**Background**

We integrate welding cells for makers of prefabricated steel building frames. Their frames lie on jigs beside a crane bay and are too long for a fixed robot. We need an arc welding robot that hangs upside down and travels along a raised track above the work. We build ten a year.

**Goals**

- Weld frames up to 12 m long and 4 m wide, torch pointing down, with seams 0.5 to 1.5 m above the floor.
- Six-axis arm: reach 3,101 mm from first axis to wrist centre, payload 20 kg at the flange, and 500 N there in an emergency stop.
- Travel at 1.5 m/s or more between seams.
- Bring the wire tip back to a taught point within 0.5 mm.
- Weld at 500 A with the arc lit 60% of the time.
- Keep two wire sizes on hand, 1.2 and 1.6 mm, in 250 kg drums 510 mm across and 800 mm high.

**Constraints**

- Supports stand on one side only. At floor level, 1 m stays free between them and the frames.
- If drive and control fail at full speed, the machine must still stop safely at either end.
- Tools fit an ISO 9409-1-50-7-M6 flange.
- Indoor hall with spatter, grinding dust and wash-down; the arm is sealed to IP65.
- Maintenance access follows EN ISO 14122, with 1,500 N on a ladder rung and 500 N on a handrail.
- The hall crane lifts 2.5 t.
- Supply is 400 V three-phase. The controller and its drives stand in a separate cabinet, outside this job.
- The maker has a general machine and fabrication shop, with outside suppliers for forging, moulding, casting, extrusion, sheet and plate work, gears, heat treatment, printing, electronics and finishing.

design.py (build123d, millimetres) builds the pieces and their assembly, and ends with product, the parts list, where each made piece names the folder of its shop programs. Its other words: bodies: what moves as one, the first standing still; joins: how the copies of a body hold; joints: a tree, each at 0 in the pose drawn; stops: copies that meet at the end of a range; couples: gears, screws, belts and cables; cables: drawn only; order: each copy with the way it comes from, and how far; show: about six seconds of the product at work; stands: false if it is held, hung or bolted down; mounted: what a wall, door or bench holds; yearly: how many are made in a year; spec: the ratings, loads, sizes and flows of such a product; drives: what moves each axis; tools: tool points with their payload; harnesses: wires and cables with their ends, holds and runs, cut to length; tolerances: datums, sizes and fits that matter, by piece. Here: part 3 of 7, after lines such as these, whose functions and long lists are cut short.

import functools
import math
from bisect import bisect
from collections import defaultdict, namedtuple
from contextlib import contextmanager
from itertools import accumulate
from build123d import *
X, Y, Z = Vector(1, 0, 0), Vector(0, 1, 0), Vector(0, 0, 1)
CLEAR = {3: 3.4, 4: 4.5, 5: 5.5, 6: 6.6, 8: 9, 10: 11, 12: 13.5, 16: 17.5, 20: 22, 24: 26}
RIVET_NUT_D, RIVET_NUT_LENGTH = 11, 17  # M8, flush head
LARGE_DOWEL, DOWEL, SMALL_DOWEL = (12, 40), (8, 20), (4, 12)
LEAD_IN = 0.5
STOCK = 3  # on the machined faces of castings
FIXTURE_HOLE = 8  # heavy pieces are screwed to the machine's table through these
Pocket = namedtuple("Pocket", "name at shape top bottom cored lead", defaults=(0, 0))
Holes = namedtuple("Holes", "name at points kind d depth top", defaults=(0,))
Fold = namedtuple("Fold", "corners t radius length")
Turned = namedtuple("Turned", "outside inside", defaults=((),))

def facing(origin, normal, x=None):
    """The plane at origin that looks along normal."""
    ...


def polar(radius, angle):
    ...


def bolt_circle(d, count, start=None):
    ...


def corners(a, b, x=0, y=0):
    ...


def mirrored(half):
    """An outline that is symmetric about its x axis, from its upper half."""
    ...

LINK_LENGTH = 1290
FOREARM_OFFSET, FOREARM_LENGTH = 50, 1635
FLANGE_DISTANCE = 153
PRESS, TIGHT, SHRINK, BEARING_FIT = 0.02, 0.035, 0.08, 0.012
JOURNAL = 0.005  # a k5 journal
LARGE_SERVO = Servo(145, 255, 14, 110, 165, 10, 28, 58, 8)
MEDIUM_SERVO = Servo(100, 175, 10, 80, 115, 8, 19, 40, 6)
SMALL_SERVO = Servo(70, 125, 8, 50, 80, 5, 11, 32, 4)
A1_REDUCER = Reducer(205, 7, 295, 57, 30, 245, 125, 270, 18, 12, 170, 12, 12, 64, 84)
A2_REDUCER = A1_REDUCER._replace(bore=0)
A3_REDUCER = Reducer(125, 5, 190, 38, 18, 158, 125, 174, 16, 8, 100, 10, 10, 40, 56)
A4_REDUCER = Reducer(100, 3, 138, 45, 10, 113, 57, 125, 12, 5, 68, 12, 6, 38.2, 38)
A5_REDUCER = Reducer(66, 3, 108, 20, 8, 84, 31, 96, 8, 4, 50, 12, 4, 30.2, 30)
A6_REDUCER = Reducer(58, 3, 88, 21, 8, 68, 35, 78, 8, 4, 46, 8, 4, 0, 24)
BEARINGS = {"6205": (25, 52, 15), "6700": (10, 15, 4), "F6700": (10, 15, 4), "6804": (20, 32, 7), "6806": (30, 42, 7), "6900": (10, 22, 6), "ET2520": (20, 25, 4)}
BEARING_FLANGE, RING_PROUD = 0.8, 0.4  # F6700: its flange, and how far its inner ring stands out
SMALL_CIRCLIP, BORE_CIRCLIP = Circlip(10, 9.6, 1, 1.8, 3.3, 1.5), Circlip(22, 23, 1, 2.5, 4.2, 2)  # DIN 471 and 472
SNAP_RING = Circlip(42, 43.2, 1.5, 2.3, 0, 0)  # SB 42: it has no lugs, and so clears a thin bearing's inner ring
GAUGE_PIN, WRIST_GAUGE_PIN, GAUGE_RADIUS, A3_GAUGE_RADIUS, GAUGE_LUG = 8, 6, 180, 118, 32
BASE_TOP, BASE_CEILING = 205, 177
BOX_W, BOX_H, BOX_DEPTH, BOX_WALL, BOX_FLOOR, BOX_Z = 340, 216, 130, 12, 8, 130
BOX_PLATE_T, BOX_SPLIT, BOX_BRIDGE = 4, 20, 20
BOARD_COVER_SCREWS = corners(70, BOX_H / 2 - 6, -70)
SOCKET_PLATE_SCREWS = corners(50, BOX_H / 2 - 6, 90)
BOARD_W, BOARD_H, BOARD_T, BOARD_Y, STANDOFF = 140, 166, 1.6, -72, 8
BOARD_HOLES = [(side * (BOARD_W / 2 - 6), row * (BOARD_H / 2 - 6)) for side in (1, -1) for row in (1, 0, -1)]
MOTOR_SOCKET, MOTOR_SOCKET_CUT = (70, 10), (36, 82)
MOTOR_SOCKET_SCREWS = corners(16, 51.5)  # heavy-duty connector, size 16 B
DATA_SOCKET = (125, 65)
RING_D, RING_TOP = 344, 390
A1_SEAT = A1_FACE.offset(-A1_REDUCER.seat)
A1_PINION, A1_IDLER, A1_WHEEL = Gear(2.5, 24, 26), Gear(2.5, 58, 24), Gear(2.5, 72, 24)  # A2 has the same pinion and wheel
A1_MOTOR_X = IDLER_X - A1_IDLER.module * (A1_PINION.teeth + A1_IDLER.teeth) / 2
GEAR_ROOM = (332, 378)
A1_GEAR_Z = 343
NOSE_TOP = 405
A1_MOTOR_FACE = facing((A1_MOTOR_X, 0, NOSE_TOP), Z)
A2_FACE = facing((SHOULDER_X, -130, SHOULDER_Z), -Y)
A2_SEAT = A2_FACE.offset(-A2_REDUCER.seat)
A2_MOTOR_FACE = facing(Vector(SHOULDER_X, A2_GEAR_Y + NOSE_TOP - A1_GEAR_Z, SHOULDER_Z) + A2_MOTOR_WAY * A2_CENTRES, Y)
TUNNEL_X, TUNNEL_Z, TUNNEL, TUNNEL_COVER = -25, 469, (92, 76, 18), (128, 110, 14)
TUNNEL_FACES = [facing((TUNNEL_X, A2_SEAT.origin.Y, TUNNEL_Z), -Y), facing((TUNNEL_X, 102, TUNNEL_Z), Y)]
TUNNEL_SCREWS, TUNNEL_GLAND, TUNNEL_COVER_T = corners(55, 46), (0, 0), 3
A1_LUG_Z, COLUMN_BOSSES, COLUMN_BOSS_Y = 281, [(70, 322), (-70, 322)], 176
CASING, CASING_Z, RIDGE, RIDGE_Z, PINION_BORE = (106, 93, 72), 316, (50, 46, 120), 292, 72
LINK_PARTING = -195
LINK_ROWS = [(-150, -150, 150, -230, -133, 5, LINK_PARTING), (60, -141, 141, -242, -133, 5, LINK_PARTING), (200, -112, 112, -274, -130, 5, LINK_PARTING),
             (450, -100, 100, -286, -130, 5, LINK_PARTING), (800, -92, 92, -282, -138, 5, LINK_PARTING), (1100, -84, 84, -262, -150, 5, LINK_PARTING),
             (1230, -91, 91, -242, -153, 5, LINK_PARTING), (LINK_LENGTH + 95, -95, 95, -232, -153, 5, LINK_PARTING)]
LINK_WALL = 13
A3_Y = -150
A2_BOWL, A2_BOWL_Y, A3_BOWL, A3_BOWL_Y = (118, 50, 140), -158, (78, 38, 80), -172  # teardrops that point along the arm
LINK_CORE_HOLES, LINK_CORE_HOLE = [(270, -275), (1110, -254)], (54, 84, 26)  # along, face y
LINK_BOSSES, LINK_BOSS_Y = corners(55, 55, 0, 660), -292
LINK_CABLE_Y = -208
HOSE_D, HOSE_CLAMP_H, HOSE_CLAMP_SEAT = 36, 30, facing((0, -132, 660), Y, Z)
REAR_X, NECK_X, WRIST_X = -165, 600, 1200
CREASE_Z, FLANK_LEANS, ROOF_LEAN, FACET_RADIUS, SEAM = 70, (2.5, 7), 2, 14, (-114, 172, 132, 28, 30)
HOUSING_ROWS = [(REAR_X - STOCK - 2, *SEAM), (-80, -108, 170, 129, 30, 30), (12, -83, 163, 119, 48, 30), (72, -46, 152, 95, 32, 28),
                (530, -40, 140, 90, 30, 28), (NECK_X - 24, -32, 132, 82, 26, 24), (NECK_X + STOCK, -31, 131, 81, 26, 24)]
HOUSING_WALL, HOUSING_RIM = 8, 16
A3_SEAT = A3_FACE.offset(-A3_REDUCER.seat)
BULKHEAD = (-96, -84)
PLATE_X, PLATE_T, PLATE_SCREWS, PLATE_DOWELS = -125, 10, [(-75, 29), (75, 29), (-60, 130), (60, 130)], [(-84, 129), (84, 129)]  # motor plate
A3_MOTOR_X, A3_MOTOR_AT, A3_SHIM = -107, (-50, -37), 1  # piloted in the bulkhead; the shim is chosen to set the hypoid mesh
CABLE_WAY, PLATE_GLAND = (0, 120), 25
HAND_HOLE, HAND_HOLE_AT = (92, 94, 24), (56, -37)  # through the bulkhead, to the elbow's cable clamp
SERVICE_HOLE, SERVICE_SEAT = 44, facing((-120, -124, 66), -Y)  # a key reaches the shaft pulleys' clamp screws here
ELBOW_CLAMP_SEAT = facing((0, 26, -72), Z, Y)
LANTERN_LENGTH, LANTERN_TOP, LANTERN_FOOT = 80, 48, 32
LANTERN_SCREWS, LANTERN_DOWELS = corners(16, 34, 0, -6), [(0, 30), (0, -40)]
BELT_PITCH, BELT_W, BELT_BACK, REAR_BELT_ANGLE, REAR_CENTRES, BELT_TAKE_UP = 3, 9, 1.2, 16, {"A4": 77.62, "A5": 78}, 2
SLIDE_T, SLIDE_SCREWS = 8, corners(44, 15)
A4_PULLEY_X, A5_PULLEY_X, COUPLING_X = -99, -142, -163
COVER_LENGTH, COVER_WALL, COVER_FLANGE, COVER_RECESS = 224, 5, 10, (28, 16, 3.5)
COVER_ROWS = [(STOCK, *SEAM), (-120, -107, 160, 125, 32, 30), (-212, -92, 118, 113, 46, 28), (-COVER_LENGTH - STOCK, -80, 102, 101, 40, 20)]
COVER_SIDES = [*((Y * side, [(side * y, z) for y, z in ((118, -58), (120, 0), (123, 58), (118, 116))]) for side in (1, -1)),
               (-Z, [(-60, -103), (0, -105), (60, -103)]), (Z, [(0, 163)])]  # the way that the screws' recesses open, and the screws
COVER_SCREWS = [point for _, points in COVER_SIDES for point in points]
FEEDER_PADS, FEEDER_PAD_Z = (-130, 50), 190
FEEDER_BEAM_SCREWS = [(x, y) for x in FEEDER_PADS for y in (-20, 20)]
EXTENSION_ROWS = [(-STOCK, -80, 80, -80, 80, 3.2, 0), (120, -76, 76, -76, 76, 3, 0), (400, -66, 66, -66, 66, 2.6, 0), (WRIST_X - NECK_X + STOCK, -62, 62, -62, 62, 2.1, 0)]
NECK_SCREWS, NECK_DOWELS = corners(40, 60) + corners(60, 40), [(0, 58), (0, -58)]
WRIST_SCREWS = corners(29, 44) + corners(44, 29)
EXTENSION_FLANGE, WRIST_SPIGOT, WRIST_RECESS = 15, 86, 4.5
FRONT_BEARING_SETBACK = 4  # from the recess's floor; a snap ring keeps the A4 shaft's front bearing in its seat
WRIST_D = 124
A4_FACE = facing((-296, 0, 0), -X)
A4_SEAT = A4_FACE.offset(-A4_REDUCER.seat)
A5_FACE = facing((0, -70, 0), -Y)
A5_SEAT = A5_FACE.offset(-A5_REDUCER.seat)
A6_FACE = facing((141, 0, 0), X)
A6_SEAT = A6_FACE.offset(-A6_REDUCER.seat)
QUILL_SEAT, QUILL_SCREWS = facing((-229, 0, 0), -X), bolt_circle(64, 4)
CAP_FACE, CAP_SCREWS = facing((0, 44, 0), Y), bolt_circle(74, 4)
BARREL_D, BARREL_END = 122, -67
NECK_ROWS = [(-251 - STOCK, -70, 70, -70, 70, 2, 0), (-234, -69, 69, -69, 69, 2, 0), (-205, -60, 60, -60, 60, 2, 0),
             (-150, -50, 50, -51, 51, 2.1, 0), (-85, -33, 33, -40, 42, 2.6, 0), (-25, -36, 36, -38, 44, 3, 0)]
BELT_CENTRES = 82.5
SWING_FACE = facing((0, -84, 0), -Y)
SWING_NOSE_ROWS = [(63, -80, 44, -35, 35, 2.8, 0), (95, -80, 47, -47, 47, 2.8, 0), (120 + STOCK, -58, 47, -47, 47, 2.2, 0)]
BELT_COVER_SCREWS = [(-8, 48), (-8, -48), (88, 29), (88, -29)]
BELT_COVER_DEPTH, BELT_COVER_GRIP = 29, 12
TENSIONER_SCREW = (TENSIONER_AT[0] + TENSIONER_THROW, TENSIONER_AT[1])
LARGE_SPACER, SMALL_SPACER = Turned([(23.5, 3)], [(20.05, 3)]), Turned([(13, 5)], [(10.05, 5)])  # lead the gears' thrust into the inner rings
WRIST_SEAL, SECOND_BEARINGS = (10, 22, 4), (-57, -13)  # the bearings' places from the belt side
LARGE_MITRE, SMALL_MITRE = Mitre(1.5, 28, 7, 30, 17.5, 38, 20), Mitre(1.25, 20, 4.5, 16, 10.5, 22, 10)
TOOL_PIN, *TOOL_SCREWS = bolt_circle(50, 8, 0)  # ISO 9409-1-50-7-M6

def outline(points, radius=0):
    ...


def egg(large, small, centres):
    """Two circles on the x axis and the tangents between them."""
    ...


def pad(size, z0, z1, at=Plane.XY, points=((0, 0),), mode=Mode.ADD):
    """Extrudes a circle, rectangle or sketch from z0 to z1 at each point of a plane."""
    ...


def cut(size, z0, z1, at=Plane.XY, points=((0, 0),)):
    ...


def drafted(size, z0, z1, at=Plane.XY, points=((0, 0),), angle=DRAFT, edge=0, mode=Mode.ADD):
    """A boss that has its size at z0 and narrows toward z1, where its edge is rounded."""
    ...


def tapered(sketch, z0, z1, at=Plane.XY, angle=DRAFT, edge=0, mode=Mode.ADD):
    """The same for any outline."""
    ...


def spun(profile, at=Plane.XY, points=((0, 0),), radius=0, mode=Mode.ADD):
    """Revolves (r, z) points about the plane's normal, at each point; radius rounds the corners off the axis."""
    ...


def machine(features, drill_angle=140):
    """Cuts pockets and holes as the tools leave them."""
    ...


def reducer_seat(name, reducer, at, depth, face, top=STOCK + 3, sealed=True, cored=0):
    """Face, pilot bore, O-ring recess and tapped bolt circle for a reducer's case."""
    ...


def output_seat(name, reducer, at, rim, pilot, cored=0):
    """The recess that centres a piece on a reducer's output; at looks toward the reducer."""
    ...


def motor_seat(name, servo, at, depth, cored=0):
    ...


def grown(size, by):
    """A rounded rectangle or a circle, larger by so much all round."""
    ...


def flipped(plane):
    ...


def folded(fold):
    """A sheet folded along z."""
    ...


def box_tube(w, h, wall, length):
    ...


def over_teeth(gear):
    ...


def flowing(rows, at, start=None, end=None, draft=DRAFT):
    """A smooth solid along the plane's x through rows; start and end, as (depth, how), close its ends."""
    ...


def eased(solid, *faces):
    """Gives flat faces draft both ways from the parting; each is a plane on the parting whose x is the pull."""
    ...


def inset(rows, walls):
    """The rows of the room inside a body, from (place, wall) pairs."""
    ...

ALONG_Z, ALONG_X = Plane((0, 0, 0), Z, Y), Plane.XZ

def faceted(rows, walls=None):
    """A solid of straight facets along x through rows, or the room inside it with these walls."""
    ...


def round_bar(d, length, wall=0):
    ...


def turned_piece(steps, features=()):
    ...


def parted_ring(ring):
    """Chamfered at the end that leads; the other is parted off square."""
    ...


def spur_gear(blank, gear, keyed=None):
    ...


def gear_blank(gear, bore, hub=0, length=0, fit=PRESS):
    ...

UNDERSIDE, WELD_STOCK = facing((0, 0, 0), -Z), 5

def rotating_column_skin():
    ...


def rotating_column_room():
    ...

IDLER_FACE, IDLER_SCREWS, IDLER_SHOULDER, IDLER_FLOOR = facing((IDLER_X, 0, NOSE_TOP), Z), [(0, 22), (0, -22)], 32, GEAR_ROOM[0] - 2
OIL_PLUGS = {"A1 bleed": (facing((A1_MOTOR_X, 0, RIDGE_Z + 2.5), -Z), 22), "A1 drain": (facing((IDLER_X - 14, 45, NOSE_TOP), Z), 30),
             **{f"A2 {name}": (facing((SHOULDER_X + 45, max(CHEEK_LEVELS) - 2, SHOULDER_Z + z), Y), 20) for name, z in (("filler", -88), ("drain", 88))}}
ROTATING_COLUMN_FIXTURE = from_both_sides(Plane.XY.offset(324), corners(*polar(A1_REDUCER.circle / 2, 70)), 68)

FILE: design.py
ROTATING_COLUMN_CUTS = [
    *reducer_seat("A2", A2_REDUCER, A2_SEAT, 72, A2_REDUCER.flange + 20),
    Pocket("gauge face", A2_SEAT.shift_origin(A2_SEAT.origin - X * GAUGE_RADIUS), 50, STOCK + 3, 0),
    Holes("gauge post", A2_SEAT, [(-GAUGE_RADIUS, 0)], "tap", 12, 20),
    *(Holes("lifting threads", facing((0, side * COLUMN_BOSS_Y, 0), Y * side, X * -side), COLUMN_BOSSES, "tap", 12, 18) for side in (1, -1)),
    Pocket("A2 motor face", A2_MOTOR_FACE, (LARGE_SERVO.square + 40, LARGE_SERVO.square + 30, 42), STOCK + 1, 0),
    *motor_seat("A2 motor", LARGE_SERVO, A2_MOTOR_FACE, 4, PINION_BORE),
    *(f for face in TUNNEL_FACES for f in (Pocket("cable plate face", face, (TUNNEL_COVER[0] + 8, TUNNEL_COVER[1] + 6, 14), STOCK + 3, 0),
                                           Holes("cable plate screws", face, TUNNEL_SCREWS, "tap", 8, 14))),
    *reducer_seat("A1", A1_REDUCER, A1_SEAT, 71, RING_D, STOCK + 6),
    Pocket("cable tube seal seat", facing((0, 0, GEAR_ROOM[1]), -Z), 80, 0, -8.5, A1_REDUCER.bore),
    Holes("A1 gauge pin", facing((0, -GAUGE_RADIUS, A1_LUG_Z - GAUGE_LUG / 2), -Z), [(0, 0)], "ream", GAUGE_PIN, GAUGE_LUG + 3, 2),
    Pocket("A1 motor face", facing((A1_MOTOR_X + 16, 0, NOSE_TOP), Z), (232, 230, 12), 8, 0),
    *motor_seat("A1 motor", LARGE_SERVO, A1_MOTOR_FACE, 4, PINION_BORE),
    Holes("idler pin", IDLER_FACE, [(0, 0)], "ream", 25, 87),
    Pocket("idler pin seat", IDLER_FACE, IDLER_SHOULDER, 0, IDLER_FLOOR - NOSE_TOP, 25, LEAD_IN),
    Holes("idler pin screws", IDLER_FACE, IDLER_SCREWS, "tap", 6, 13),
    *(Pocket(f"{name} plug seat", seat, 22, STOCK, 0) for name, (seat, _) in OIL_PLUGS.items() if name != "A1 drain"),
    *(f for name, (seat, way) in OIL_PLUGS.items() for f in (Holes(f"{name} way", seat, [(0, 0)], "drill", 8.5, way), Holes(f"{name} plug", seat, [(0, 0)], "tap", 10, 12))),
]


def make_rotating_column():
    with BuildPart() as part:
        add(rotating_column_skin())
        add(rotating_column_room(), mode=Mode.SUBTRACT)
        machine(ROTATING_COLUMN_FIXTURE + ROTATING_COLUMN_CUTS)
    return part.part


LINK_SIDE = Plane.XZ  # looks away from the rotating column
LINK_HUBS = [(A2_REDUCER, 0, A2_FACE.origin.Y, A2_BOWL, A2_BOWL_Y), (A3_REDUCER, LINK_LENGTH, A3_Y, A3_BOWL, A3_BOWL_Y)]
LINK_LUGS = [(GAUGE_RADIUS, 0, A2_FACE.origin.Y), (A3_GAUGE_RADIUS, LINK_LENGTH, A3_Y)]


@functools.cache
def link_arm_skin():
    with BuildPart() as skin:
        add(flowing(LINK_ROWS, ALONG_Z, start=(150, "z"), end=(95, "z")))
        for reducer, along, face, _, _ in LINK_HUBS:
            drafted(reducer.output + 50, -LINK_PARTING - 10, -face - 3 - STOCK, LINK_SIDE, [(0, along)], angle=12)
            drafted(reducer.output_circle - 12, -face - 3 - STOCK, 5 - face, LINK_SIDE, [(0, along)], angle=12, mode=Mode.SUBTRACT)
        drafted(34, 265, -LINK_BOSS_Y + 2, LINK_SIDE, LINK_BOSSES, angle=10)
        for radius, along, face in LINK_LUGS:
            drafted((2 * GAUGE_LUG, GAUGE_LUG, 14), -LINK_PARTING, -face, LINK_SIDE, [(GAUGE_LUG / 2 - radius, along)], edge=2)
    return skin.part

@functools.cache
def link_arm_room():
    with BuildPart() as room:
        add(flowing(inset(LINK_ROWS, [(x, LINK_WALL) for x in (135, 200, 450, 800, 1100, 1200)]), ALONG_Z))
        for reducer, along, _, bowl, floor in LINK_HUBS:
            drafted(2 * bowl[0], 300, -floor + 2, LINK_SIDE, [(0, along)], angle=4, edge=6)
            pad(Rot(0, 0, -90 if along else 90) * egg(*bowl), 14 - floor, 300, LINK_SIDE, [(0, along)])
            pad(reducer.output_circle - 2 * reducer.output_screw + 2, -floor - 1, 3 - floor, LINK_SIDE, [(0, along)])
        pad(A3_REDUCER.bore + 4, -A3_Y - 4, -A3_BOWL_Y, LINK_SIDE, [(0, LINK_LENGTH)])
        pad(60, 90, LINK_LENGTH - 50, points=[(0, LINK_CABLE_Y)])
        for along, y in LINK_CORE_HOLES:
            cut(grown(LINK_CORE_HOLE, 14), -y - 10, 295, LINK_SIDE, [(0, along)])
            pad(grown(LINK_CORE_HOLE, -STOCK), 220, 295, LINK_SIDE, [(0, along)])
    return room.part


LINK_CLAMP_SEAT, LINK_EARTH_SEAT = facing((0, -162, 1096), -Y), facing((9, -162, 1130), -Y)
LINK_ARM_FIXTURE = [Holes("fixture", facing((0, face, along), Y), bolt_circle(2 * reducer.output_circle // 3, 4), "drill", FIXTURE_HOLE, face - floor + 1) for reducer, along, face, _, floor in LINK_HUBS]
LINK_ARM_CUTS = [
    *(f for name, (reducer, along, face, bowl, floor) in zip(("A2", "A3"), LINK_HUBS) for circle in [bolt_circle(reducer.output_circle, reducer.output_count)] for f in (
        *output_seat(name, reducer, facing((0, face, along), Y), reducer.output + 44, 3, reducer.output_circle - 16),
        Holes(f"{name} screws", facing((0, face, along), Y), circle, "drill", CLEAR[reducer.output_screw], face - floor + 3),
        Pocket(f"{name} screw seat", facing((0, floor, along), -Y), reducer.output_circle + 21, 4, 0, reducer.output_circle - 4 * reducer.output_screw + 28))),
    Pocket("A3 cable way", facing((0, A3_Y, LINK_LENGTH), Y), A3_REDUCER.bore + 10, 0, A3_BOWL_Y - A3_Y - 3, A3_REDUCER.bore + 4),
    *(f for along, y in LINK_CORE_HOLES for f in (Pocket("cap seat", facing((0, y, along), -Y), grown(LINK_CORE_HOLE, 7), 14, 0, 48),
                                                  Pocket("core hole", facing((0, y, along), -Y), LINK_CORE_HOLE, 0, -LINK_WALL - 5, 48))),
    *(f for radius, along, face in LINK_LUGS for f in (Holes("gauge pin", facing((-radius, face, along), Y), [(0, 0)], "ream", GAUGE_PIN, 26),
                                                       Holes("gauge way", facing((-radius, LINK_PARTING, along), -Y), [(0, 0)], "drill", GAUGE_PIN + 2, face - LINK_PARTING - 25))),
    Holes("earth stud seat", LINK_EARTH_SEAT, [(0, 0)], "flat", 32, 0, 5),
    Holes("earth stud", LINK_EARTH_SEAT, [(0, 0)], "tap", 8, 15),
    Holes("boss faces", LINK_SIDE.offset(-LINK_BOSS_Y), LINK_BOSSES, "flat", 30, 0, 4),
    Holes("dress pack threads", LINK_SIDE.offset(-LINK_BOSS_Y), LINK_BOSSES, "tap", 8, 12),
    Holes("hose clamp thread", HOSE_CLAMP_SEAT, [(0, 0)], "tap", 8, 18),
    Holes("cable clamp seat", LINK_CLAMP_SEAT, [(0, 0)], "flat", 32, 0, 5),
    Holes("cable clamp thread", LINK_CLAMP_SEAT, [(0, 0)], "tap", 12, 17),
]


def make_link_arm():
    with BuildPart() as part:
        add(link_arm_skin())
        add(link_arm_room(), mode=Mode.SUBTRACT)
        machine(LINK_ARM_FIXTURE + LINK_ARM_CUTS)
    return part.part


def rearward(x):
    """The plane across the forearm that looks back; its points are (y, -z)."""
    return facing((x, 0, 0), -X)


def from_rear(points):
    return [(y, -z) for y, z in points]


A3_GAUGE_SEAT, A3_MOTOR_SEAT = facing((-A3_GAUGE_RADIUS, A3_Y + 7, 0), -Y), facing((A3_MOTOR_X + A3_SHIM, *A3_MOTOR_AT), -X)


@functools.cache
def arm_housing_skin():
    with BuildPart() as skin:
        add(faceted(HOUSING_ROWS))
        spun([(0, -40), (70, -36), (105, -0.5), (100, -A3_SEAT.origin.Y + STOCK), (0, -A3_SEAT.origin.Y + STOCK)], Plane.XZ)
        drafted(GAUGE_LUG, 110, -A3_GAUGE_SEAT.origin.Y, Plane.XZ, [(-A3_GAUGE_RADIUS, 0)], angle=5, edge=2)
        for side in (40, -40):
            drafted((40, 60, 4), 0, side, Plane.XZ, [(x, FEEDER_PAD_Z + STOCK - 30) for x in FEEDER_PADS])
    return skin.part


@functools.cache
def arm_housing_room():
    rows = [(REAR_X - 12, *SEAM), (REAR_X + 18, *SEAM), (-120, -110, 171, 130, 29, 30), *HOUSING_ROWS[1:-1]]
    walls = [HOUSING_RIM] * 2 + [HOUSING_WALL + more for more in (0, 0, 2, 0, 0, 2)]
    with BuildPart() as room:
        add(faceted(rows, walls))
        cut(198, 86, 140, Plane.XZ)
        cut(A3_REDUCER.flange + 32, -A3_SEAT.origin.Y - HOUSING_WALL, 140, Plane.XZ)
        cut((300, 340), *BULKHEAD, Plane.YZ)
        cut(26, PLATE_X - 2, BULKHEAD[0], Plane.YZ, PLATE_SCREWS + PLATE_DOWELS)
        cut((MEDIUM_SERVO.square + 2, MEDIUM_SERVO.square + 2, 9), A3_MOTOR_SEAT.origin.X - STOCK, BULKHEAD[0], Plane.YZ, [A3_MOTOR_AT])
        cut(SERVICE_HOLE + 22, -9, 10, SERVICE_SEAT)
        pad(A3_REDUCER.pilot + 12, 20, 86, Plane.XZ)
        pad(A3_REDUCER.pilot - 2 * STOCK, 80, 135, Plane.XZ)
        pad(44, A3_MOTOR_X - 4, BULKHEAD[1] + 1, Plane.YZ, [CABLE_WAY, A3_MOTOR_AT])
        pad(HAND_HOLE, BULKHEAD[0] - 1, BULKHEAD[1] + 1, Plane.YZ, [HAND_HOLE_AT])
        pad(36, BULKHEAD[0] - 1, NECK_X + 12, Plane.YZ, [(0, FOREARM_OFFSET)])
    return room.part


NECK_FACE = facing((NECK_X, 0, FOREARM_OFFSET), X)
ARM_HOUSING_CUTS = [
    *reducer_seat("A3", A3_REDUCER, A3_SEAT, 28, A3_REDUCER.flange + 16, 18),
    Holes("gauge pin", A3_GAUGE_SEAT, [(0, 0)], "ream", GAUGE_PIN, 14),
    Pocket("service cap seat", SERVICE_SEAT, SERVICE_HOLE + 14, 8, 0),
    Pocket("service hole", SERVICE_SEAT, SERVICE_HOLE, 0, -14, 0, LEAD_IN),
    Pocket("cover face", facing((REAR_X, 0, 32), -X), (300, 320, 42), STOCK + 3, 0),
    Holes("cover screws", rearward(REAR_X), from_rear(COVER_SCREWS), "tap", 5, 12),
    Holes("motor plate seats", rearward(PLATE_X), from_rear(PLATE_SCREWS + PLATE_DOWELS), "flat", 27, 0, STOCK),
    Holes("motor plate screws", rearward(PLATE_X), from_rear(PLATE_SCREWS), "tap", 6, 19),
    Holes("motor plate dowels", rearward(PLATE_X), from_rear(PLATE_DOWELS), "ream", DOWEL[0], DOWEL[1] - PLATE_T + 1),
    Pocket("A3 motor seat", A3_MOTOR_SEAT, (MEDIUM_SERVO.square + 5, MEDIUM_SERVO.square + 5, 9), A3_MOTOR_SEAT.origin.X - REAR_X, 0, 44),
    Pocket("A3 motor pilot bore", A3_MOTOR_SEAT, MEDIUM_SERVO.pilot, 0, -4, 44, LEAD_IN),
    Holes("A3 motor screws", A3_MOTOR_SEAT, bolt_circle(MEDIUM_SERVO.circle, 4), "tap", MEDIUM_SERVO.screw, 16),
    Pocket("rear bearing seat", facing((BULKHEAD[0], 0, FOREARM_OFFSET), -X), 42 - BEARING_FIT, 0, -7, 34),
    Pocket("extension face", NECK_FACE, (200, 200, 42), STOCK + 3, 0),
    Pocket("front bearing seat", NECK_FACE, 42 - BEARING_FIT, 0, -7, 34, LEAD_IN),
    Holes("extension screws", NECK_FACE, NECK_SCREWS, "tap", 8, 18),
    Holes("extension dowels", NECK_FACE, NECK_DOWELS, "ream", 8, 10),
    Holes("cable clamp thread", flipped(ELBOW_CLAMP_SEAT.offset(-32)), [(0, 0)], "tap", 8, 34),
    Pocket("feeder pads", facing((sum(FEEDER_PADS) / 2, 0, FEEDER_PAD_Z), Z), (270, 120, 42), STOCK + 1, 0),
    Holes("feeder beam screws", Plane.XY.offset(FEEDER_PAD_Z), FEEDER_BEAM_SCREWS, "tap", 8, 20),
]


def make_arm_housing():
    with BuildPart() as part:
        add(arm_housing_skin())
        add(arm_housing_room(), mode=Mode.SUBTRACT)
        machine(ARM_HOUSING_CUTS)
    return part.part


# The floor of each screw's recess, in the cover's own frame
COVER_RECESSES = [facing(Vector(-COVER_FLANGE - COVER_RECESS[0] / 2, y, z) - way * 5, way) for way, points in COVER_SIDES for y, z in points]
REAR_COVER_CUTS = [Pocket("rear face", facing((-COVER_LENGTH, 0, 20), -X), (230, 220, 42), STOCK + 1, 0),
                   Pocket("rim", facing((0, 0, 30), X), (300, 320, 42), STOCK + 1, 0),
                   *(Pocket("screw recess", floor, COVER_RECESS, 16, 0) for floor in COVER_RECESSES),
                   Holes("housing screws", Plane.YZ, COVER_SCREWS, "drill", CLEAR[5], COVER_FLANGE + 1)]


@functools.cache
def rear_cover_skin():
    return faceted(COVER_ROWS)


@functools.cache
def rear_cover_room():
    rim, waist, (shoulder, *section), (_, *end) = COVER_ROWS
    with BuildPart() as room:
        add(faceted([rim, waist, (shoulder + 2, *section), (COVER_WALL - COVER_LENGTH, *end)], [COVER_WALL, COVER_WALL, COVER_WALL, 1]))
        for floor in COVER_RECESSES:
            cut((COVER_RECESS[0] + 30, COVER_RECESS[1] + 2 * COVER_WALL, 6), -COVER_WALL, 30, floor, [(15 - COVER_WALL, 0)])
    return room.part


def make_rear_cover():
    with BuildPart() as part:
        add(rear_cover_skin())
        add(rear_cover_room(), mode=Mode.SUBTRACT)
        machine(REAR_COVER_CUTS)
    return part.part


EXTENSION_LENGTH = WRIST_X - NECK_X


@functools.cache
def arm_extension_skin():
    return flowing(EXTENSION_ROWS, ALONG_X)


@functools.cache
def arm_extension_room():
    with BuildPart() as room:
        spun([(0, -12), (19, -12), (19, 10), (26, 20), (26, 72), (64, 100), (66, 130), (58, 400), (54, 500), (19, 528), (19, EXTENSION_LENGTH + 12), (0, EXTENSION_LENGTH + 12)], Plane.YZ)
    return room.part


FRONT_BEARING_FACE = Plane.YZ.offset(EXTENSION_LENGTH - WRIST_RECESS - FRONT_BEARING_SETBACK)
ARM_EXTENSION_CUTS = [
    *(Pocket("rear screw pocket", facing((EXTENSION_FLANGE + 24, side * 30, z), Y * side), (48, 76, 7), 52, 0) for side in (1, -1) for z in (63, -63)),
    *(Pocket("front screw pocket", facing((EXTENSION_LENGTH - EXTENSION_FLANGE - 22, side * 22, z), Y * side), (44, 66, 7), 44, 0) for side in (1, -1) for z in (49, -49)),
    Pocket("housing face", rearward(0), (200, 200, 42), STOCK + 1, 0),
    Holes("housing screws", rearward(0), NECK_SCREWS, "drill", CLEAR[8], EXTENSION_FLANGE + 1),
    Holes("housing dowels", rearward(0), NECK_DOWELS, "ream", 8, 11),
    Pocket("wrist face", Plane.YZ.offset(EXTENSION_LENGTH), 150, STOCK + 1, 0),
    Pocket("wrist centring recess", Plane.YZ.offset(EXTENSION_LENGTH), WRIST_SPIGOT, 0, -WRIST_RECESS, 36, LEAD_IN),
    Pocket("bearing seat", Plane.YZ.offset(EXTENSION_LENGTH - WRIST_RECESS), BEARINGS["6806"][1] - BEARING_FIT, 0, -FRONT_BEARING_SETBACK - BEARINGS["6806"][2], 36, LEAD_IN),
    Pocket("snap ring groove", FRONT_BEARING_FACE, SNAP_RING.groove, SNAP_RING.t + 0.1, 0, SNAP_RING.seat),
    Holes("wrist screws", Plane.YZ.offset(EXTENSION_LENGTH), WRIST_SCREWS, "drill", CLEAR[6], EXTENSION_FLANGE + 1),
]


def make_arm_extension():
    with BuildPart() as part:
        add(arm_extension_skin())
        add(arm_extension_room(), mode=Mode.SUBTRACT)
        machine(ARM_EXTENSION_CUTS)
    return part.part


@functools.cache
def wrist_housing_skin():
    cap, end = -CAP_FACE.origin.Y - 2, -BARREL_END + 2
    with BuildPart() as skin:
        add(flowing(NECK_ROWS, ALONG_X))
        spun([(0, cap), (47, cap), (BARREL_D / 2 - 2, cap + 12), (BARREL_D / 2, 0.5), (BARREL_D / 2 - 2, end), (0, end)], Plane.XZ)
    return skin.part


@functools.cache
def wrist_housing_room():
    with BuildPart() as room:
        spun([(0, -262), (53, -262), (53, -242), (35, -242), (35, -232), (23, -232), (23, -205), (46, -195), (40, -150), (26, -95), (23.5, -60), (23.5, 0), (0, 0)], Plane.YZ)
        spun([(0, -52), (28, -52), (28, -28), (39, -22), (39, 53), (52, 53), (52, 76), (0, 76)], Plane.XZ)
    return room.part


WRIST_HOUSING_CUTS = [
    Pocket("barrel end", facing((0, BARREL_END, 0), -Y), BARREL_D + 10, 4, 0, 100),
    *reducer_seat("A5", A5_REDUCER, A5_SEAT, 12, A5_REDUCER.flange + 2, A5_SEAT.origin.Y - BARREL_END, False),
    Pocket("cap face", CAP_FACE, 110, 4, 0, 54),
    Pocket("cap bore", CAP_FACE, 62, 0, -21, 54, LEAD_IN),
    Holes("cap screws", CAP_FACE, CAP_SCREWS, "tap", 4, 10),
    *reducer_seat("A4", A4_REDUCER, A4_SEAT, 13, A4_REDUCER.flange + 16, sealed=False, cored=68),
    Holes("A4 gauge pin", facing((-222, 0, 64), Z), [(0, 0)], "ream", WRIST_GAUGE_PIN, 8, 5),
    Holes("A5 gauge pin", facing((0, -30, 60), Z), [(0, 0)], "ream", WRIST_GAUGE_PIN, 8, 2),
    Pocket("quill flange seat", QUILL_SEAT, 76, 26, 0, 44),
    Pocket("quill bore", QUILL_SEAT, 52, 0, -27, 44, LEAD_IN),
    Holes("quill screws", QUILL_SEAT, QUILL_SCREWS, "tap", 4, 12),
]


def make_wrist_housing():
    with BuildPart() as part:
        add(wrist_housing_skin())
        add(wrist_housing_room(), mode=Mode.SUBTRACT)
        machine(WRIST_HOUSING_CUTS)
    return part.part


SWING_SIDE, SWING_SIDE_T = (60, 37, BELT_CENTRES), 16.5


@functools.cache
def swing_frame_skin():
    with BuildPart() as side:
        pad(egg(*SWING_SIDE), STOCK, -SWING_SIDE_T, SWING_FACE)
    with BuildPart() as skin:
        add(eased(flowing(SWING_NOSE_ROWS, Plane.XY, start=(8, "flat")), facing((SWING_NOSE_ROWS[0][0], 0, 0), -X, Z)))
        add(eased(side.part, facing(SWING_FACE.origin + Y * SWING_SIDE_T, Y, Z)))
    return skin.part


SECOND_AXIS = facing((BELT_CENTRES, SWING_FACE.origin.Y, 0), -Y)
SECOND_CIRCLIP = SECOND_AXIS.offset(SECOND_BEARINGS[1] + BEARINGS["6900"][2])
A6_OIL_PLUG = facing((90, 44, 0), Y)  # A4 turns it up to fill and down to drain
SWING_FRAME_CUTS = [
    Pocket("cover face", facing((30, SWING_FACE.origin.Y, 0), -Y), (220, 150, 42), STOCK + 1, 0),
    Holes("cross shaft way", SWING_FACE, [(0, 0)], "drill", 18, 19),
    Holes("second shaft way", SECOND_AXIS, [(0, 0)], "drill", 18, 64),
    Pocket("cross shaft seal seat", SWING_FACE, WRIST_SEAL[1] - BEARING_FIT, 0, -WRIST_SEAL[2], 18, LEAD_IN),
    Pocket("second shaft bearing bore", SECOND_AXIS, 22 - BEARING_FIT, 0, SECOND_BEARINGS[0], 18, LEAD_IN),
    Pocket("circlip groove", SECOND_CIRCLIP, BORE_CIRCLIP.groove, BORE_CIRCLIP.t + 0.1, 0, BORE_CIRCLIP.seat),
    Holes("tensioner screw", SWING_FACE, [TENSIONER_SCREW], "tap", 5, 11),
    Holes("A5 screw heads", SWING_FACE, bolt_circle(A5_REDUCER.output_circle, A5_REDUCER.output_count), "flat", 8, A5_REDUCER.output_screw),
    Holes("A5 screws", SWING_FACE, bolt_circle(A5_REDUCER.output_circle, A5_REDUCER.output_count), "drill", CLEAR[4], 18),
    Holes("cover screws", SWING_FACE, BELT_COVER_SCREWS, "tap", 4, 10),
    Pocket("A5 centring recess", flipped(A5_FACE), A5_REDUCER.output, 3, 0, 18),
    Pocket("cross shaft bearing seat", flipped(A5_FACE), 22 - BEARING_FIT, 0, -BEARINGS["6900"][2], 18, LEAD_IN),
    Pocket("oil plug seat", A6_OIL_PLUG, 18, 5, 0),
    Holes("oil way", A6_OIL_PLUG, [(0, 0)], "drill", 8.5, 26),
    Holes("oil plug", A6_OIL_PLUG, [(0, 0)], "tap", 10, 12),
    Holes("A5 gauge pin", facing((0, -76, SWING_SIDE[0]), Z), [(0, 0)], "ream", WRIST_GAUGE_PIN, 7, 1),
    Pocket("mitre gear chamber", A6_SEAT, 48, STOCK + 1, -53),
    Pocket("A6 face", A6_SEAT, 134, STOCK + 1, 0, 48),
    Pocket("A6 pilot bore", A6_SEAT, A6_REDUCER.pilot, 0, -15, 48, LEAD_IN),
    Holes("A6 case screws", A6_SEAT, bolt_circle(A6_REDUCER.circle, A6_REDUCER.count), "tap", A6_REDUCER.screw, 10),
    Holes("A6 gauge pin", A6_SEAT, [(-51, 0)], "ream", WRIST_GAUGE_PIN, 8),
]


def make_swing_frame():
    with BuildPart() as part:
        add(swing_frame_skin())
        machine(SWING_FRAME_CUTS)
    return part.part


BELT_COVER_CUTS = [*(Pocket(name, facing((30, 0, z), way), (220, 150, 42), STOCK + 1, 0) for name, z, way in (("rim", 0, -Z), ("top", BELT_COVER_DEPTH, Z))),
                   Holes("frame screws", UNDERSIDE, BELT_COVER_SCREWS, "drill", CLEAR[4], BELT_COVER_GRIP + 1),
                   Holes("screw heads", Plane.XY.offset(BELT_COVER_DEPTH), BELT_COVER_SCREWS, "flat", 8, BELT_COVER_DEPTH - BELT_COVER_GRIP)]


@functools.cache
def belt_cover_room():
    large, small, centres = SWING_SIDE
    with BuildPart() as room:
        tapered(egg(large - COVER_WALL, small - COVER_WALL, centres), -STOCK, BELT_COVER_DEPTH - COVER_WALL, angle=2, edge=3)
        cut((16, 30, 7), -STOCK, BELT_COVER_DEPTH, points=[(x, y + math.copysign(7, y)) for x, y in BELT_COVER_SCREWS])
    return room.part


@functools.cache
def belt_cover_skin():
    with BuildPart() as skin:
        tapered(egg(*SWING_SIDE), -STOCK, BELT_COVER_DEPTH + 2, edge=10)
    return skin.part


def make_belt_cover():
    with BuildPart() as part:
        add(belt_cover_skin())
        add(belt_cover_room(), mode=Mode.SUBTRACT)
        machine(BELT_COVER_CUTS)
    return part.part


# ---------------------------------------------------------------- arm: plates, shafts and gears

GLAND_SIZE = 40
BOARD_COVER_CUTS = [Holes("board standoffs", facing((BOARD_Y, 0, BOX_PLATE_T), Z), BOARD_HOLES, "tap", 3, BOX_PLATE_T + 1)]
SOCKET_PLATE_CUTS = [Holes("socket screws", facing((*MOTOR_SOCKET, BOX_PLATE_T), Z), MOTOR_SOCKET_SCREWS, "tap", 4, BOX_PLATE_T + 2)]


def make_board_cover():
    with BuildPart() as part:
        pad((BOX_W / 2 + BOX_SPLIT - 0.5, BOX_H, 6), 0, BOX_PLATE_T, points=[((BOX_SPLIT - BOX_W / 2) / 2, 0)])
        cut(CLEAR[5], 0, BOX_PLATE_T, points=BOARD_COVER_SCREWS)
        machine(BOARD_COVER_CUTS)
    return part.part


def make_socket_plate():
    with BuildPart() as part:
        pad((BOX_W / 2 - BOX_SPLIT - 0.5, BOX_H, 6), 0, BOX_PLATE_T, points=[((BOX_SPLIT + BOX_W / 2) / 2, 0)])
        cut(CLEAR[5], 0, BOX_PLATE_T, points=SOCKET_PLATE_SCREWS)
        cut(MOTOR_SOCKET_CUT, 0, BOX_PLATE_T, points=[MOTOR_SOCKET])
        cut(16.2, 0, BOX_PLATE_T, points=[DATA_SOCKET])
        machine(SOCKET_PLATE_CUTS)
    return part.part


def make_resolver_board():
    with BuildPart() as part:
        pad((BOARD_W, BOARD_H), 0, BOARD_T)
        cut(3.2, 0, BOARD_T, points=BOARD_HOLES)
    return part.part


def make_cable_plate():
    with BuildPart() as part:
        pad(TUNNEL_COVER, 0, TUNNEL_COVER_T)
        cut(CLEAR[8], 0, TUNNEL_COVER_T, points=TUNNEL_SCREWS)
        cut(GLAND_SIZE + 0.5, 0, TUNNEL_COVER_T, points=[TUNNEL_GLAND])
    return part.part


# The tube that leads the harness through the A1 oil bath
CABLE_TUBE = Turned([(A1_REDUCER.bore + SHRINK, 30), (60, GEAR_ROOM[1] + 12 - BASE_TOP)], [(54, GEAR_ROOM[1] + 12 - BASE_TOP)])
IDLER_PIN = Turned([(25 + BEARING_FIT, 55), (IDLER_SHOULDER + 0.05, 84), (54, 90)])  # bearing seat, oil-tight shoulder, flange
# The pin's shoulder holds both inner rings and two spacers down on a bored seat; the outer rings bear on a lip in the idler
IDLER_SLEEVE, IDLER_SPACER = (Turned([(IDLER_SHOULDER - 0.2, length)], [(25.1, length)]) for length in (A1_GEAR_Z - IDLER_FLOOR, 3))
IDLER_PIN_CUTS = [Holes("column screws", Plane.XY.offset(IDLER_PIN.outside[-1][1]), IDLER_SCREWS, "drill", CLEAR[6], 7)]
A1_PINION_BLANK = gear_blank(A1_PINION, LARGE_SERVO.shaft, 42, 56)
A1_IDLER_BLANK = Turned([(over_teeth(A1_IDLER), A1_IDLER.width), (80, 33)], [(52 - BEARING_FIT, 15), (46, 18), (52 - BEARING_FIT, 33)])
# The wheel is centred on the spigot of the reducer's input and screwed to its flange
WHEEL_SPIGOT, WHEEL_FLANGE, WHEEL_SCREWS, WHEEL_WEB = 80, (112, 13), bolt_circle(98, 6), 17.5
A1_WHEEL_BLANK = Turned([(over_teeth(A1_WHEEL), A1_WHEEL.width)], [(WHEEL_SPIGOT, WHEEL_WEB), (WHEEL_FLANGE[0], A1_WHEEL.width)])
A1_WHEEL_CUTS = [Holes("input screws", Plane.XY.offset(WHEEL_WEB), WHEEL_SCREWS, "drill", CLEAR[6], WHEEL_WEB + 1)]
GAUGE_POST = Turned([(12, 14), (9, 18), (36, 72)])
GAUGE_POST_CUTS = [Holes("gauge pin", Plane.XY.offset(GAUGE_POST.outside[-1][1]), [(0, 0)], "ream", GAUGE_PIN, 20)]


def make_cable_tube():
    return turned_piece(CABLE_TUBE)


def make_idler_pin():
    return turned_piece(IDLER_PIN, IDLER_PIN_CUTS)


def make_idler_sleeve():
    return parted_ring(IDLER_SLEEVE)


def make_idler_spacer():
    return parted_ring(IDLER_SPACER)


def make_a1_pinion():
    return spur_gear(A1_PINION_BLANK, A1_PINION, LARGE_SERVO)


def make_a1_idler():
    return spur_gear(A1_IDLER_BLANK, A1_IDLER)


def make_a1_wheel():
    with BuildPart() as part:
        add(spur_gear(A1_WHEEL_BLANK, A1_WHEEL))
        machine(A1_WHEEL_CUTS)
    return part.part


def make_gauge_post():
    return turned_piece(GAUGE_POST, GAUGE_POST_CUTS)


# The plate that carries the three wrist motors under the rear cover, seen from behind; the belts lie open in its window
WRIST_MOTORS = {axis: (way * y, FOREARM_OFFSET + z) for axis, way in (("A4", -1), ("A5", 1)) for y, z in [polar(REAR_CENTRES[axis], REAR_BELT_ANGLE)]}
PLATE_FACE, PLATE_MIDDLE = Plane.XY.offset(PLATE_T), facing((0, -FOREARM_OFFSET, PLATE_T), Z)
PLATE_GRIP = 3.5
MOTOR_PLATE_CUTS = [Holes("housing dowels", PLATE_FACE, from_rear(PLATE_DOWELS), "ream", DOWEL[0], PLATE_T + 1),
                    Holes("lantern dowels", PLATE_MIDDLE, LANTERN_DOWELS, "ream", SMALL_DOWEL[0], SMALL_DOWEL[1] / 2),
                    Holes("screw heads", PLATE_FACE, from_rear(PLATE_SCREWS), "flat", 11, PLATE_T - PLATE_GRIP),
                    Holes("housing screws", PLATE_FACE, from_rear(PLATE_SCREWS), "drill", CLEAR[6], PLATE_T + 1),
                    Holes("lantern screws", PLATE_MIDDLE, LANTERN_SCREWS, "tap", 5, PLATE_T + 2),
                    Holes("slide screws", PLATE_FACE, [(y + v, u - z) for y, z in WRIST_MOTORS.values() for u, v in SLIDE_SCREWS], "tap", 6, PLATE_T + 2),
                    Holes("cable gland", PLATE_FACE, from_rear([CABLE_WAY]), "tap", PLATE_GLAND, PLATE_T + 3)]
MOTOR_PLATE_OUTLINE = [(y, -z) for z, y in mirrored([(15, 108), (92, 108), (132, 97), (141, 86)])]


def motor_plate_blank():
    with BuildPart() as part:
        pad(outline(MOTOR_PLATE_OUTLINE, 8), 0, PLATE_T)
        for angle in (-REAR_BELT_ANGLE, 180 + REAR_BELT_ANGLE):
            cut(Rot(0, 0, angle) * egg(23, 23.5, REAR_CENTRES["A5"]), -PLATE_T, 0, PLATE_MIDDLE)
    return part.part


def make_motor_plate():
    with BuildPart() as part:
        add(motor_plate_blank())
        machine(MOTOR_PLATE_CUTS)
    return part.part


MOTOR_SLIDE_CUTS = [Holes("motor screws", Plane.XY.offset(SLIDE_T), bolt_circle(SMALL_SERVO.circle, 4), "tap", SMALL_SERVO.screw, SLIDE_T + 2)]


def make_a3_motor_shim():
    with BuildPart() as part:
        pad((MEDIUM_SERVO.square, MEDIUM_SERVO.square, MEDIUM_SERVO.screw), 0, A3_SHIM)
        cut(MEDIUM_SERVO.pilot + 0.5, 0, A3_SHIM)
        cut(CLEAR[MEDIUM_SERVO.screw], 0, A3_SHIM, points=bolt_circle(MEDIUM_SERVO.circle, 4))
    return part.part


def make_motor_slide():
    half = SMALL_SERVO.square / 2
    with BuildPart() as part:
        pad(outline(mirrored([(-53, 24), (-half, half), (half, half), (53, 24)]), 4), 0, SLIDE_T)
        cut(SMALL_SERVO.pilot + 0.2, 0, SLIDE_T)
        cut((CLEAR[6], CLEAR[6] + 2 * BELT_TAKE_UP, 3), 0, SLIDE_T, points=SLIDE_SCREWS)
        machine(MOTOR_SLIDE_CUTS)
    return part.part


LANTERN_FACE = Plane.XY.offset(LANTERN_LENGTH)
COUPLING_D, COUPLING_LENGTH, COUPLING_HUBS = 25, 32, [(10, 5), (SMALL_SERVO.shaft, 27)]  # bore, along
LANTERN_CUTS = [*(Pocket("end face", face, (110, 130, 42), STOCK + 1, 0) for face in (UNDERSIDE, LANTERN_FACE)),
                Pocket("coupling room", UNDERSIDE, 44, 0, -LANTERN_LENGTH / 2 - 1),
                Holes("plate dowels", UNDERSIDE, from_rear(LANTERN_DOWELS), "ream", SMALL_DOWEL[0], SMALL_DOWEL[1] / 2 + 1),
                Holes("plate screws", UNDERSIDE, from_rear(LANTERN_SCREWS), "drill", CLEAR[5], LANTERN_FOOT + 1),
                Pocket("motor pilot bore", LANTERN_FACE, SMALL_SERVO.pilot, 0, -LANTERN_LENGTH / 2, 0, LEAD_IN),
                Holes("screw heads", LANTERN_FACE, LANTERN_SCREWS, "flat", 10, LANTERN_LENGTH - LANTERN_FOOT),
                Holes("motor screws", LANTERN_FACE, bolt_circle(SMALL_SERVO.circle, 4), "tap", SMALL_SERVO.screw, 14),
                Holes("key access", facing((0, -LANTERN_TOP, PLATE_X - PLATE_T - COUPLING_X + COUPLING_HUBS[1][1]), -Y), [(9, 0)], "drill", 12, 32)]


def lantern_blank():
    half = SMALL_SERVO.square / 2
    with BuildPart() as part:
        pad((2 * half, half + LANTERN_TOP), -STOCK, LANTERN_LENGTH + STOCK, points=[(0, (half - LANTERN_TOP) / 2)])
    return part.part


def make_motor_lantern():
    with BuildPart() as part:
        add(lantern_blank())
        machine(LANTERN_CUTS)
    return part.part

# Three nested shafts from the motors to the wrist: diameter, bore, rear end from A3, front end from the wrist's centre
NESTED_SHAFTS = {"A4": (30, 25, -120, -246), "A5": (20, 15, -148, -SMALL_MITRE.back - RING_PROUD - BEARING_FLANGE), "A6": (10, 0, -175, -SMALL_MITRE.front)}
NEEDLE_SEAT, NEEDLE_WIDTH, NEEDLE_SETBACK = 26 - PRESS, 10, 22  # HK2010 for the A5 belt's pull, clear of the pulley's hub
NEEDLE_DEPTH = NEEDLE_SETBACK + NEEDLE_WIDTH + 2
# The tubes' bores are sized to H7 with a pull broach. Sealed bearings are a push fit in them and carry the shaft inside; spacer tubes locate their outer rings.
# The A6 rod's spans of 350 mm whirl at 9,800 rpm, and the three shafts together at 9,000; they run to 5,730
Steadies = namedtuple("Steadies", "bearing start pitch count")  # start: of the first spacer, from the tube's rear end
STEADIES = {"A4": Steadies("ET2520", NEEDLE_SETBACK + NEEDLE_WIDTH, 368, 3), "A5": Steadies("6700", BEARINGS["F6700"][2] - BEARING_FLANGE, 350, 4)}
STOP_RING, STOP_RING_SEAT = Turned([(25.6 + PRESS, 8)], [(23, 8)]), (25.6, 11)  # closes the stack at the A4 shaft's front
SPACER_WALL, SPACER_PLAY = 1, 0.06
QUILL_BEARING, QUILL_FLANGE = 20, 6  # the depth of the rear seat
# A shrunk collar holds the A5 shaft against moving forward, and a circlip the A6 rod: their faces, from A3
A5_COLLAR, COLLAR_X = Turned([(23.5, 5)], [(20 - TIGHT, 5)]), FOREARM_LENGTH + QUILL_SEAT.origin.X - QUILL_FLANGE + QUILL_BEARING - BEARINGS["6804"][2]
CIRCLIP_X = NESTED_SHAFTS["A5"][2] - BEARING_FLANGE - RING_PROUD - 0.1


def shaft_length(axis):
    return FOREARM_LENGTH + NESTED_SHAFTS[axis][3] - NESTED_SHAFTS[axis][2]


def rod_groove():
    """Diameter, start and end of the circlip's groove."""
    end = CIRCLIP_X - NESTED_SHAFTS["A6"][2]
    return SMALL_CIRCLIP.groove, end - SMALL_CIRCLIP.t - 0.1, end


def nested_shaft(axis):
    d, bore, *_ = NESTED_SHAFTS[axis]
    with BuildPart() as part:
        add(round_bar(d, shaft_length(axis), bore and (d - bore) / 2))
        if axis == "A6":
            root, start, end = rod_groove()
            spun([(root / 2, start), (d, start), (d, end), (root / 2, end)], mode=Mode.SUBTRACT)
        if axis == "A4":
            cut(STOP_RING_SEAT[0], shaft_length(axis) - STOP_RING_SEAT[1], shaft_length(axis))
            cut(NEEDLE_SEAT, 0, NEEDLE_DEPTH)
    return part.part


def spacer_size(axis):
    """The tube's nominal diameter and its length."""
    _, d, width = BEARINGS[STEADIES[axis].bearing]
    return d, STEADIES[axis].pitch - width


def make_shaft_spacer(axis):
    d, length = spacer_size(axis)
    return round_bar(d - SPACER_PLAY, length, SPACER_WALL - SPACER_PLAY / 2)


def make_a4_shaft():
    return nested_shaft("A4")


def make_a5_shaft():
    return nested_shaft("A5")


def make_a6_shaft():
    return nested_shaft("A6")


def make_a4_stop_ring():
    return parted_ring(STOP_RING)


def make_a5_collar():
    return parted_ring(A5_COLLAR)


def make_quill_sleeve():
    return round_bar(*QUILL_SLEEVE)


def make_large_spacer():
    return parted_ring(LARGE_SPACER)


def make_small_spacer():
    return parted_ring(SMALL_SPACER)


SPIGOT_LENGTH, BODY_WALL = 4, 12
BODY_FLOOR = FOREARM_LENGTH + A4_FACE.origin.X - WRIST_X + SPIGOT_LENGTH
BODY_LENGTH = BODY_FLOOR + A4_REDUCER.seat - A4_REDUCER.flange_t - A4_REDUCER.screw - 1
WRIST_BODY = Turned([(WRIST_SPIGOT - 0.04, SPIGOT_LENGTH), (WRIST_D, BODY_LENGTH)],
                    [(80, BODY_FLOOR - BODY_WALL), (44, BODY_FLOOR), (A4_REDUCER.output, BODY_FLOOR + 2), (A4_REDUCER.pilot + 2, BODY_LENGTH)])
WRIST_BODY_CUTS = [Holes("extension screws", facing((0, 0, SPIGOT_LENGTH), -Z), WRIST_SCREWS, "tap", 6, 18),
                   Holes("A4 screws", Plane.XY.offset(BODY_FLOOR), bolt_circle(A4_REDUCER.output_circle, A4_REDUCER.output_count), "drill", CLEAR[A4_REDUCER.output_screw], BODY_WALL + 1),
                   Holes("A4 gauge pin", facing((0, WRIST_D / 2, BODY_FLOOR - BODY_WALL / 2), Y), [(0, 0)], "ream", WRIST_GAUGE_PIN, 8)]
QUILL_LENGTH = QUILL_FLANGE - QUILL_SEAT.origin.X - LARGE_MITRE.back - LARGE_SPACER.outside[0][1]
QUILL = Turned([(75, QUILL_FLANGE), (51.96, 30), (42, QUILL_LENGTH)], [(32 - BEARING_FIT, QUILL_BEARING), (25, QUILL_LENGTH - 7), (32 - BEARING_FIT, QUILL_LENGTH)])
QUILL_CUTS = [Holes("housing screws", facing((0, 0, 0), -Z), QUILL_SCREWS, "drill", CLEAR[4], QUILL_FLANGE + 1)]
QUILL_SLEEVE = (24, QUILL_LENGTH - QUILL_BEARING - BEARINGS["6804"][2], 1.9)  # between the two inner rings: diameter, length, wall
CAP_T, CAP_OIL_PLUGS = 7, bolt_circle(42, 2, 90)  # the mitre gears run in oil: filler and drain
WRIST_CAP = Turned([(61.96, 20), (86, 20 + CAP_T)], [(22 - BEARING_FIT, 9), (18, 13), (0, 20 + CAP_T)])
WRIST_CAP_CUTS = [Holes("screw heads", Plane.XY.offset(20 + CAP_T), CAP_SCREWS, "flat", 8, 4),
                  Holes("housing screws", Plane.XY.offset(20 + CAP_T), CAP_SCREWS, "drill", CLEAR[4], CAP_T + 1),
                  Holes("oil ways", Plane.XY.offset(20 + CAP_T), CAP_OIL_PLUGS, "drill", 8.5, 20 + CAP_T),
                  Holes("oil plugs", Plane.XY.offset(20 + CAP_T), CAP_OIL_PLUGS, "tap", 10, 12)]
SHAFT_END, CROSS_START = 22 - SWING_FACE.origin.Y, SMALL_MITRE.back + SMALL_SPACER.outside[0][1] + BEARINGS["6900"][2]
CROSS_SHAFT = Turned([(10 + JOURNAL, CROSS_START - SMALL_MITRE.front), (13, CROSS_START - A5_FACE.origin.Y - 0.1), (10 + JOURNAL, CROSS_START + SHAFT_END)])
SECOND_SHAFT = Turned([CROSS_SHAFT.outside[0], (13, SECOND_BEARINGS[1] - SWING_FACE.origin.Y - SMALL_MITRE.front), (10 + JOURNAL, SHAFT_END - SMALL_MITRE.front)])
FLANGE_T = FLANGE_DISTANCE - A6_FACE.origin.X
TOOL_FLANGE = Turned([(63, FLANGE_T + 2)], [(A6_REDUCER.output, 2), (20, FLANGE_T - 4), (31.5, FLANGE_T + 2)])  # ISO 9409-1-50-7-M6
TOOL_FACE = Plane.XY.offset(FLANGE_T + 2)
TOOL_FLANGE_CUTS = [Holes("screw heads", TOOL_FACE, bolt_circle(A6_REDUCER.output_circle, A6_REDUCER.output_count), "flat", 7.5, 5),
                    Holes("A6 screws", TOOL_FACE, bolt_circle(A6_REDUCER.output_circle, A6_REDUCER.output_count), "drill", CLEAR[4], FLANGE_T + 0.5),
                    Holes("tool screws", TOOL_FACE, TOOL_SCREWS, "tap", 6, FLANGE_T + 2),
                    Holes("tool pin", TOOL_FACE, [TOOL_PIN], "ream", 6, 7)]


def make_wrist_body():
    return turned_piece(WRIST_BODY, WRIST_BODY_CUTS)


def make_quill():
    """Carries the two inner shafts' bearings up to the mitre gears"""
    return turned_piece(QUILL, QUILL_CUTS)


def make_wrist_cap():
    return turned_piece(WRIST_CAP, WRIST_CAP_CUTS)


def make_cross_shaft():
    return turned_piece(CROSS_SHAFT)


def make_second_shaft():
    return turned_piece(SECOND_SHAFT)


def make_tool_flange():
    return turned_piece(TOOL_FLANGE, TOOL_FLANGE_CUTS)


# Welding gear on the forearm, and on the flange (x from the flange's face)
FEEDER_BEAM, FEEDER_BEAM_SPAN, FEEDER_X, FEEDER_SCREWS = (80, 60, 4), (-230, 970), 710, corners(188, 25, 50)
FEEDER_BEAM_TOP = facing((0, FEEDER_BEAM[1] / 2, -FEEDER_BEAM_SPAN[0]), Y, Z)
FEEDER_BEAM_CUTS = [Holes("driver access", FEEDER_BEAM_TOP, FEEDER_BEAM_SCREWS, "drill", 16, 12),
                    Holes("housing screws", FEEDER_BEAM_TOP, FEEDER_BEAM_SCREWS, "drill", CLEAR[8], FEEDER_BEAM[1] + 1),
                    Holes("feeder screws", FEEDER_BEAM_TOP, [(FEEDER_X + x, y) for x, y in FEEDER_SCREWS], "drill", RIVET_NUT_D, 12)]
FEEDER_TRAY = Fold([(-350, 72), (-160, 1.5), (270, 1.5)], 3, 4, 200)  # its tail leads the hose package in
TIE_SLOT, TIE_SLOTS = (22, 6, 2.9), corners(50, 40, 90)  # in the tail, from its end
# In the torch's frame z leads from A6 out to the torch, and y to the hose's side
MOUNT_LENGTH, MOUNT_D, MOUNT_SCREWS = 40, 76, bolt_circle(56, 4, 0)
BRACKET_T, BRACKET_Y = 5, 108  # the bracket's leg rises beside the wrist, and swings clear round the belt cover
TORCH_BRACKET = Fold([(MOUNT_LENGTH + BRACKET_T / 2, 80), (MOUNT_LENGTH + BRACKET_T / 2, BRACKET_Y + BRACKET_T / 2), (24, BRACKET_Y + BRACKET_T / 2)], BRACKET_T, 8, 48)
BRACKET_LEG = [(-60, 122), (-150, 126), (-150, 106), (-33, 48)]
TORCH_HOSE_D, HOSE_HOLDER_H, HOSE_HOLDER_SEAT = 28, 24, facing((-85, BRACKET_Y + BRACKET_T, 100), Y, (-X).rotate(Axis.Y, 30))
TORCH_FOOT_X, TORCH_FOOT_T, TORCH_CHEEK, TORCH_ARM_T = MOUNT_LENGTH + BRACKET_T, 12, 20, 20
TORCH_ARM_X = TORCH_FOOT_X + TORCH_FOOT_T
TORCH_FOOT_TONGUE, TORCH_FOOT_SCREWS = [(-26, 0), (34, 0), (44, 50), (44, 94), (16, 94)], [(TORCH_CHEEK + TORCH_ARM_T / 2, z) for z in (56, 80)]
TORCH_ARM_OUTLINE = [(TORCH_ARM_X - STOCK, 44), (135, 44), (135, 68), (184, 88), (184, 132), (112, 140), (112, 92), (TORCH_ARM_X - STOCK, 92)]
# Along the torch from the middle of its holder; the swan neck brings the wire's tip back to the A6 axis
TORCH_AXIS = facing((150, 0, 118), X.rotate(Axis.Y, 7), Y)
TORCH_REAR, TORCH_BRANCH, NECK_COLLAR, NECK_LENGTH, NECK_RADIUS, NECK_ANGLE, NOZZLE_LENGTH = -250, -140, 112, 125, 80, 35, 124
TORCH_SCREWS, COLLAR_SCREWS = ([(p.X, p.Z) for v, w in points for p in [TORCH_AXIS.from_local_coords((0, v, w))]]
                               for points in ([(-16, -22), (-16, 22)], [(-14, NECK_COLLAR), (14, NECK_COLLAR)]))
LASER_OUTLINE, LASER_W, LASER_SCREWS = [(265, 195), (315, 245), (390, 225), (422, 153), (355, 105), (295, 148)], 56, [(305, 190), (335, 165)]
LASER_BRACKET, LASER_BRACKET_T = [(247, 80), (271, 78), (279, 140), (346, 152), (346, 178), (310, 204), (288, 198), (256, 156)], 6


def make_feeder_beam():
    with BuildPart() as part:
        box_tube(*FEEDER_BEAM, FEEDER_BEAM_SPAN[1] - FEEDER_BEAM_SPAN[0])
        machine(FEEDER_BEAM_CUTS)
    return part.part


def make_feeder_tray():
    end, bend, _ = (Vector(x, y, FEEDER_TRAY.length / 2) for x, y in FEEDER_TRAY.corners)
    with BuildPart() as part:
        folded(FEEDER_TRAY)
        cut(CLEAR[8], 0, FEEDER_TRAY.t, facing((0, 0, FEEDER_TRAY.length / 2), Y), FEEDER_SCREWS)
        cut(TIE_SLOT, -FEEDER_TRAY.t, FEEDER_TRAY.t, Plane(end, bend - end, Z.cross(bend - end)), TIE_SLOTS)
        fillet([edge for edge in part.edges() if abs(edge.length - FEEDER_TRAY.t) < 0.01 and not end.X + 1 < edge.center().X < FEEDER_TRAY.corners[-1][0] - 1], 20)
    return part.part


def make_torch_bracket():
    radius, width = TORCH_BRACKET.radius, TORCH_BRACKET.length
    heel, root = MOUNT_LENGTH - radius, BRACKET_Y - radius
    with BuildSketch() as leg:
        add(outline([(heel - 8, 0), (heel, 0), (heel, width), (heel - 8, width), *BRACKET_LEG]))
        fillet([v for v in leg.vertices() if v.X < heel - 1], 8)
    with BuildPart() as part:
        with BuildSketch(Pos(heel, root)):
            Circle(radius + BRACKET_T)
            Circle(radius, mode=Mode.SUBTRACT)
            Rectangle(2 * radius, 2 * radius, align=Align.MIN, mode=Mode.INTERSECT)
        extrude(amount=width)
        pad(leg.sketch, -BRACKET_Y - BRACKET_T, -BRACKET_Y, Plane.XZ)
        pad(outline([(0, -30), (root - 20, 0), (root, 0), (root, width), (root - 20, width), (0, 30)]), MOUNT_LENGTH, TORCH_FOOT_X, Plane.YZ)
        pad(MOUNT_D, MOUNT_LENGTH, TORCH_FOOT_X, Plane.YZ)
        cut(CLEAR[6], MOUNT_LENGTH, TORCH_FOOT_X, Plane.YZ, MOUNT_SCREWS)
        cut(CLEAR[8], -BRACKET_T, 0, HOSE_HOLDER_SEAT)
    return part.part
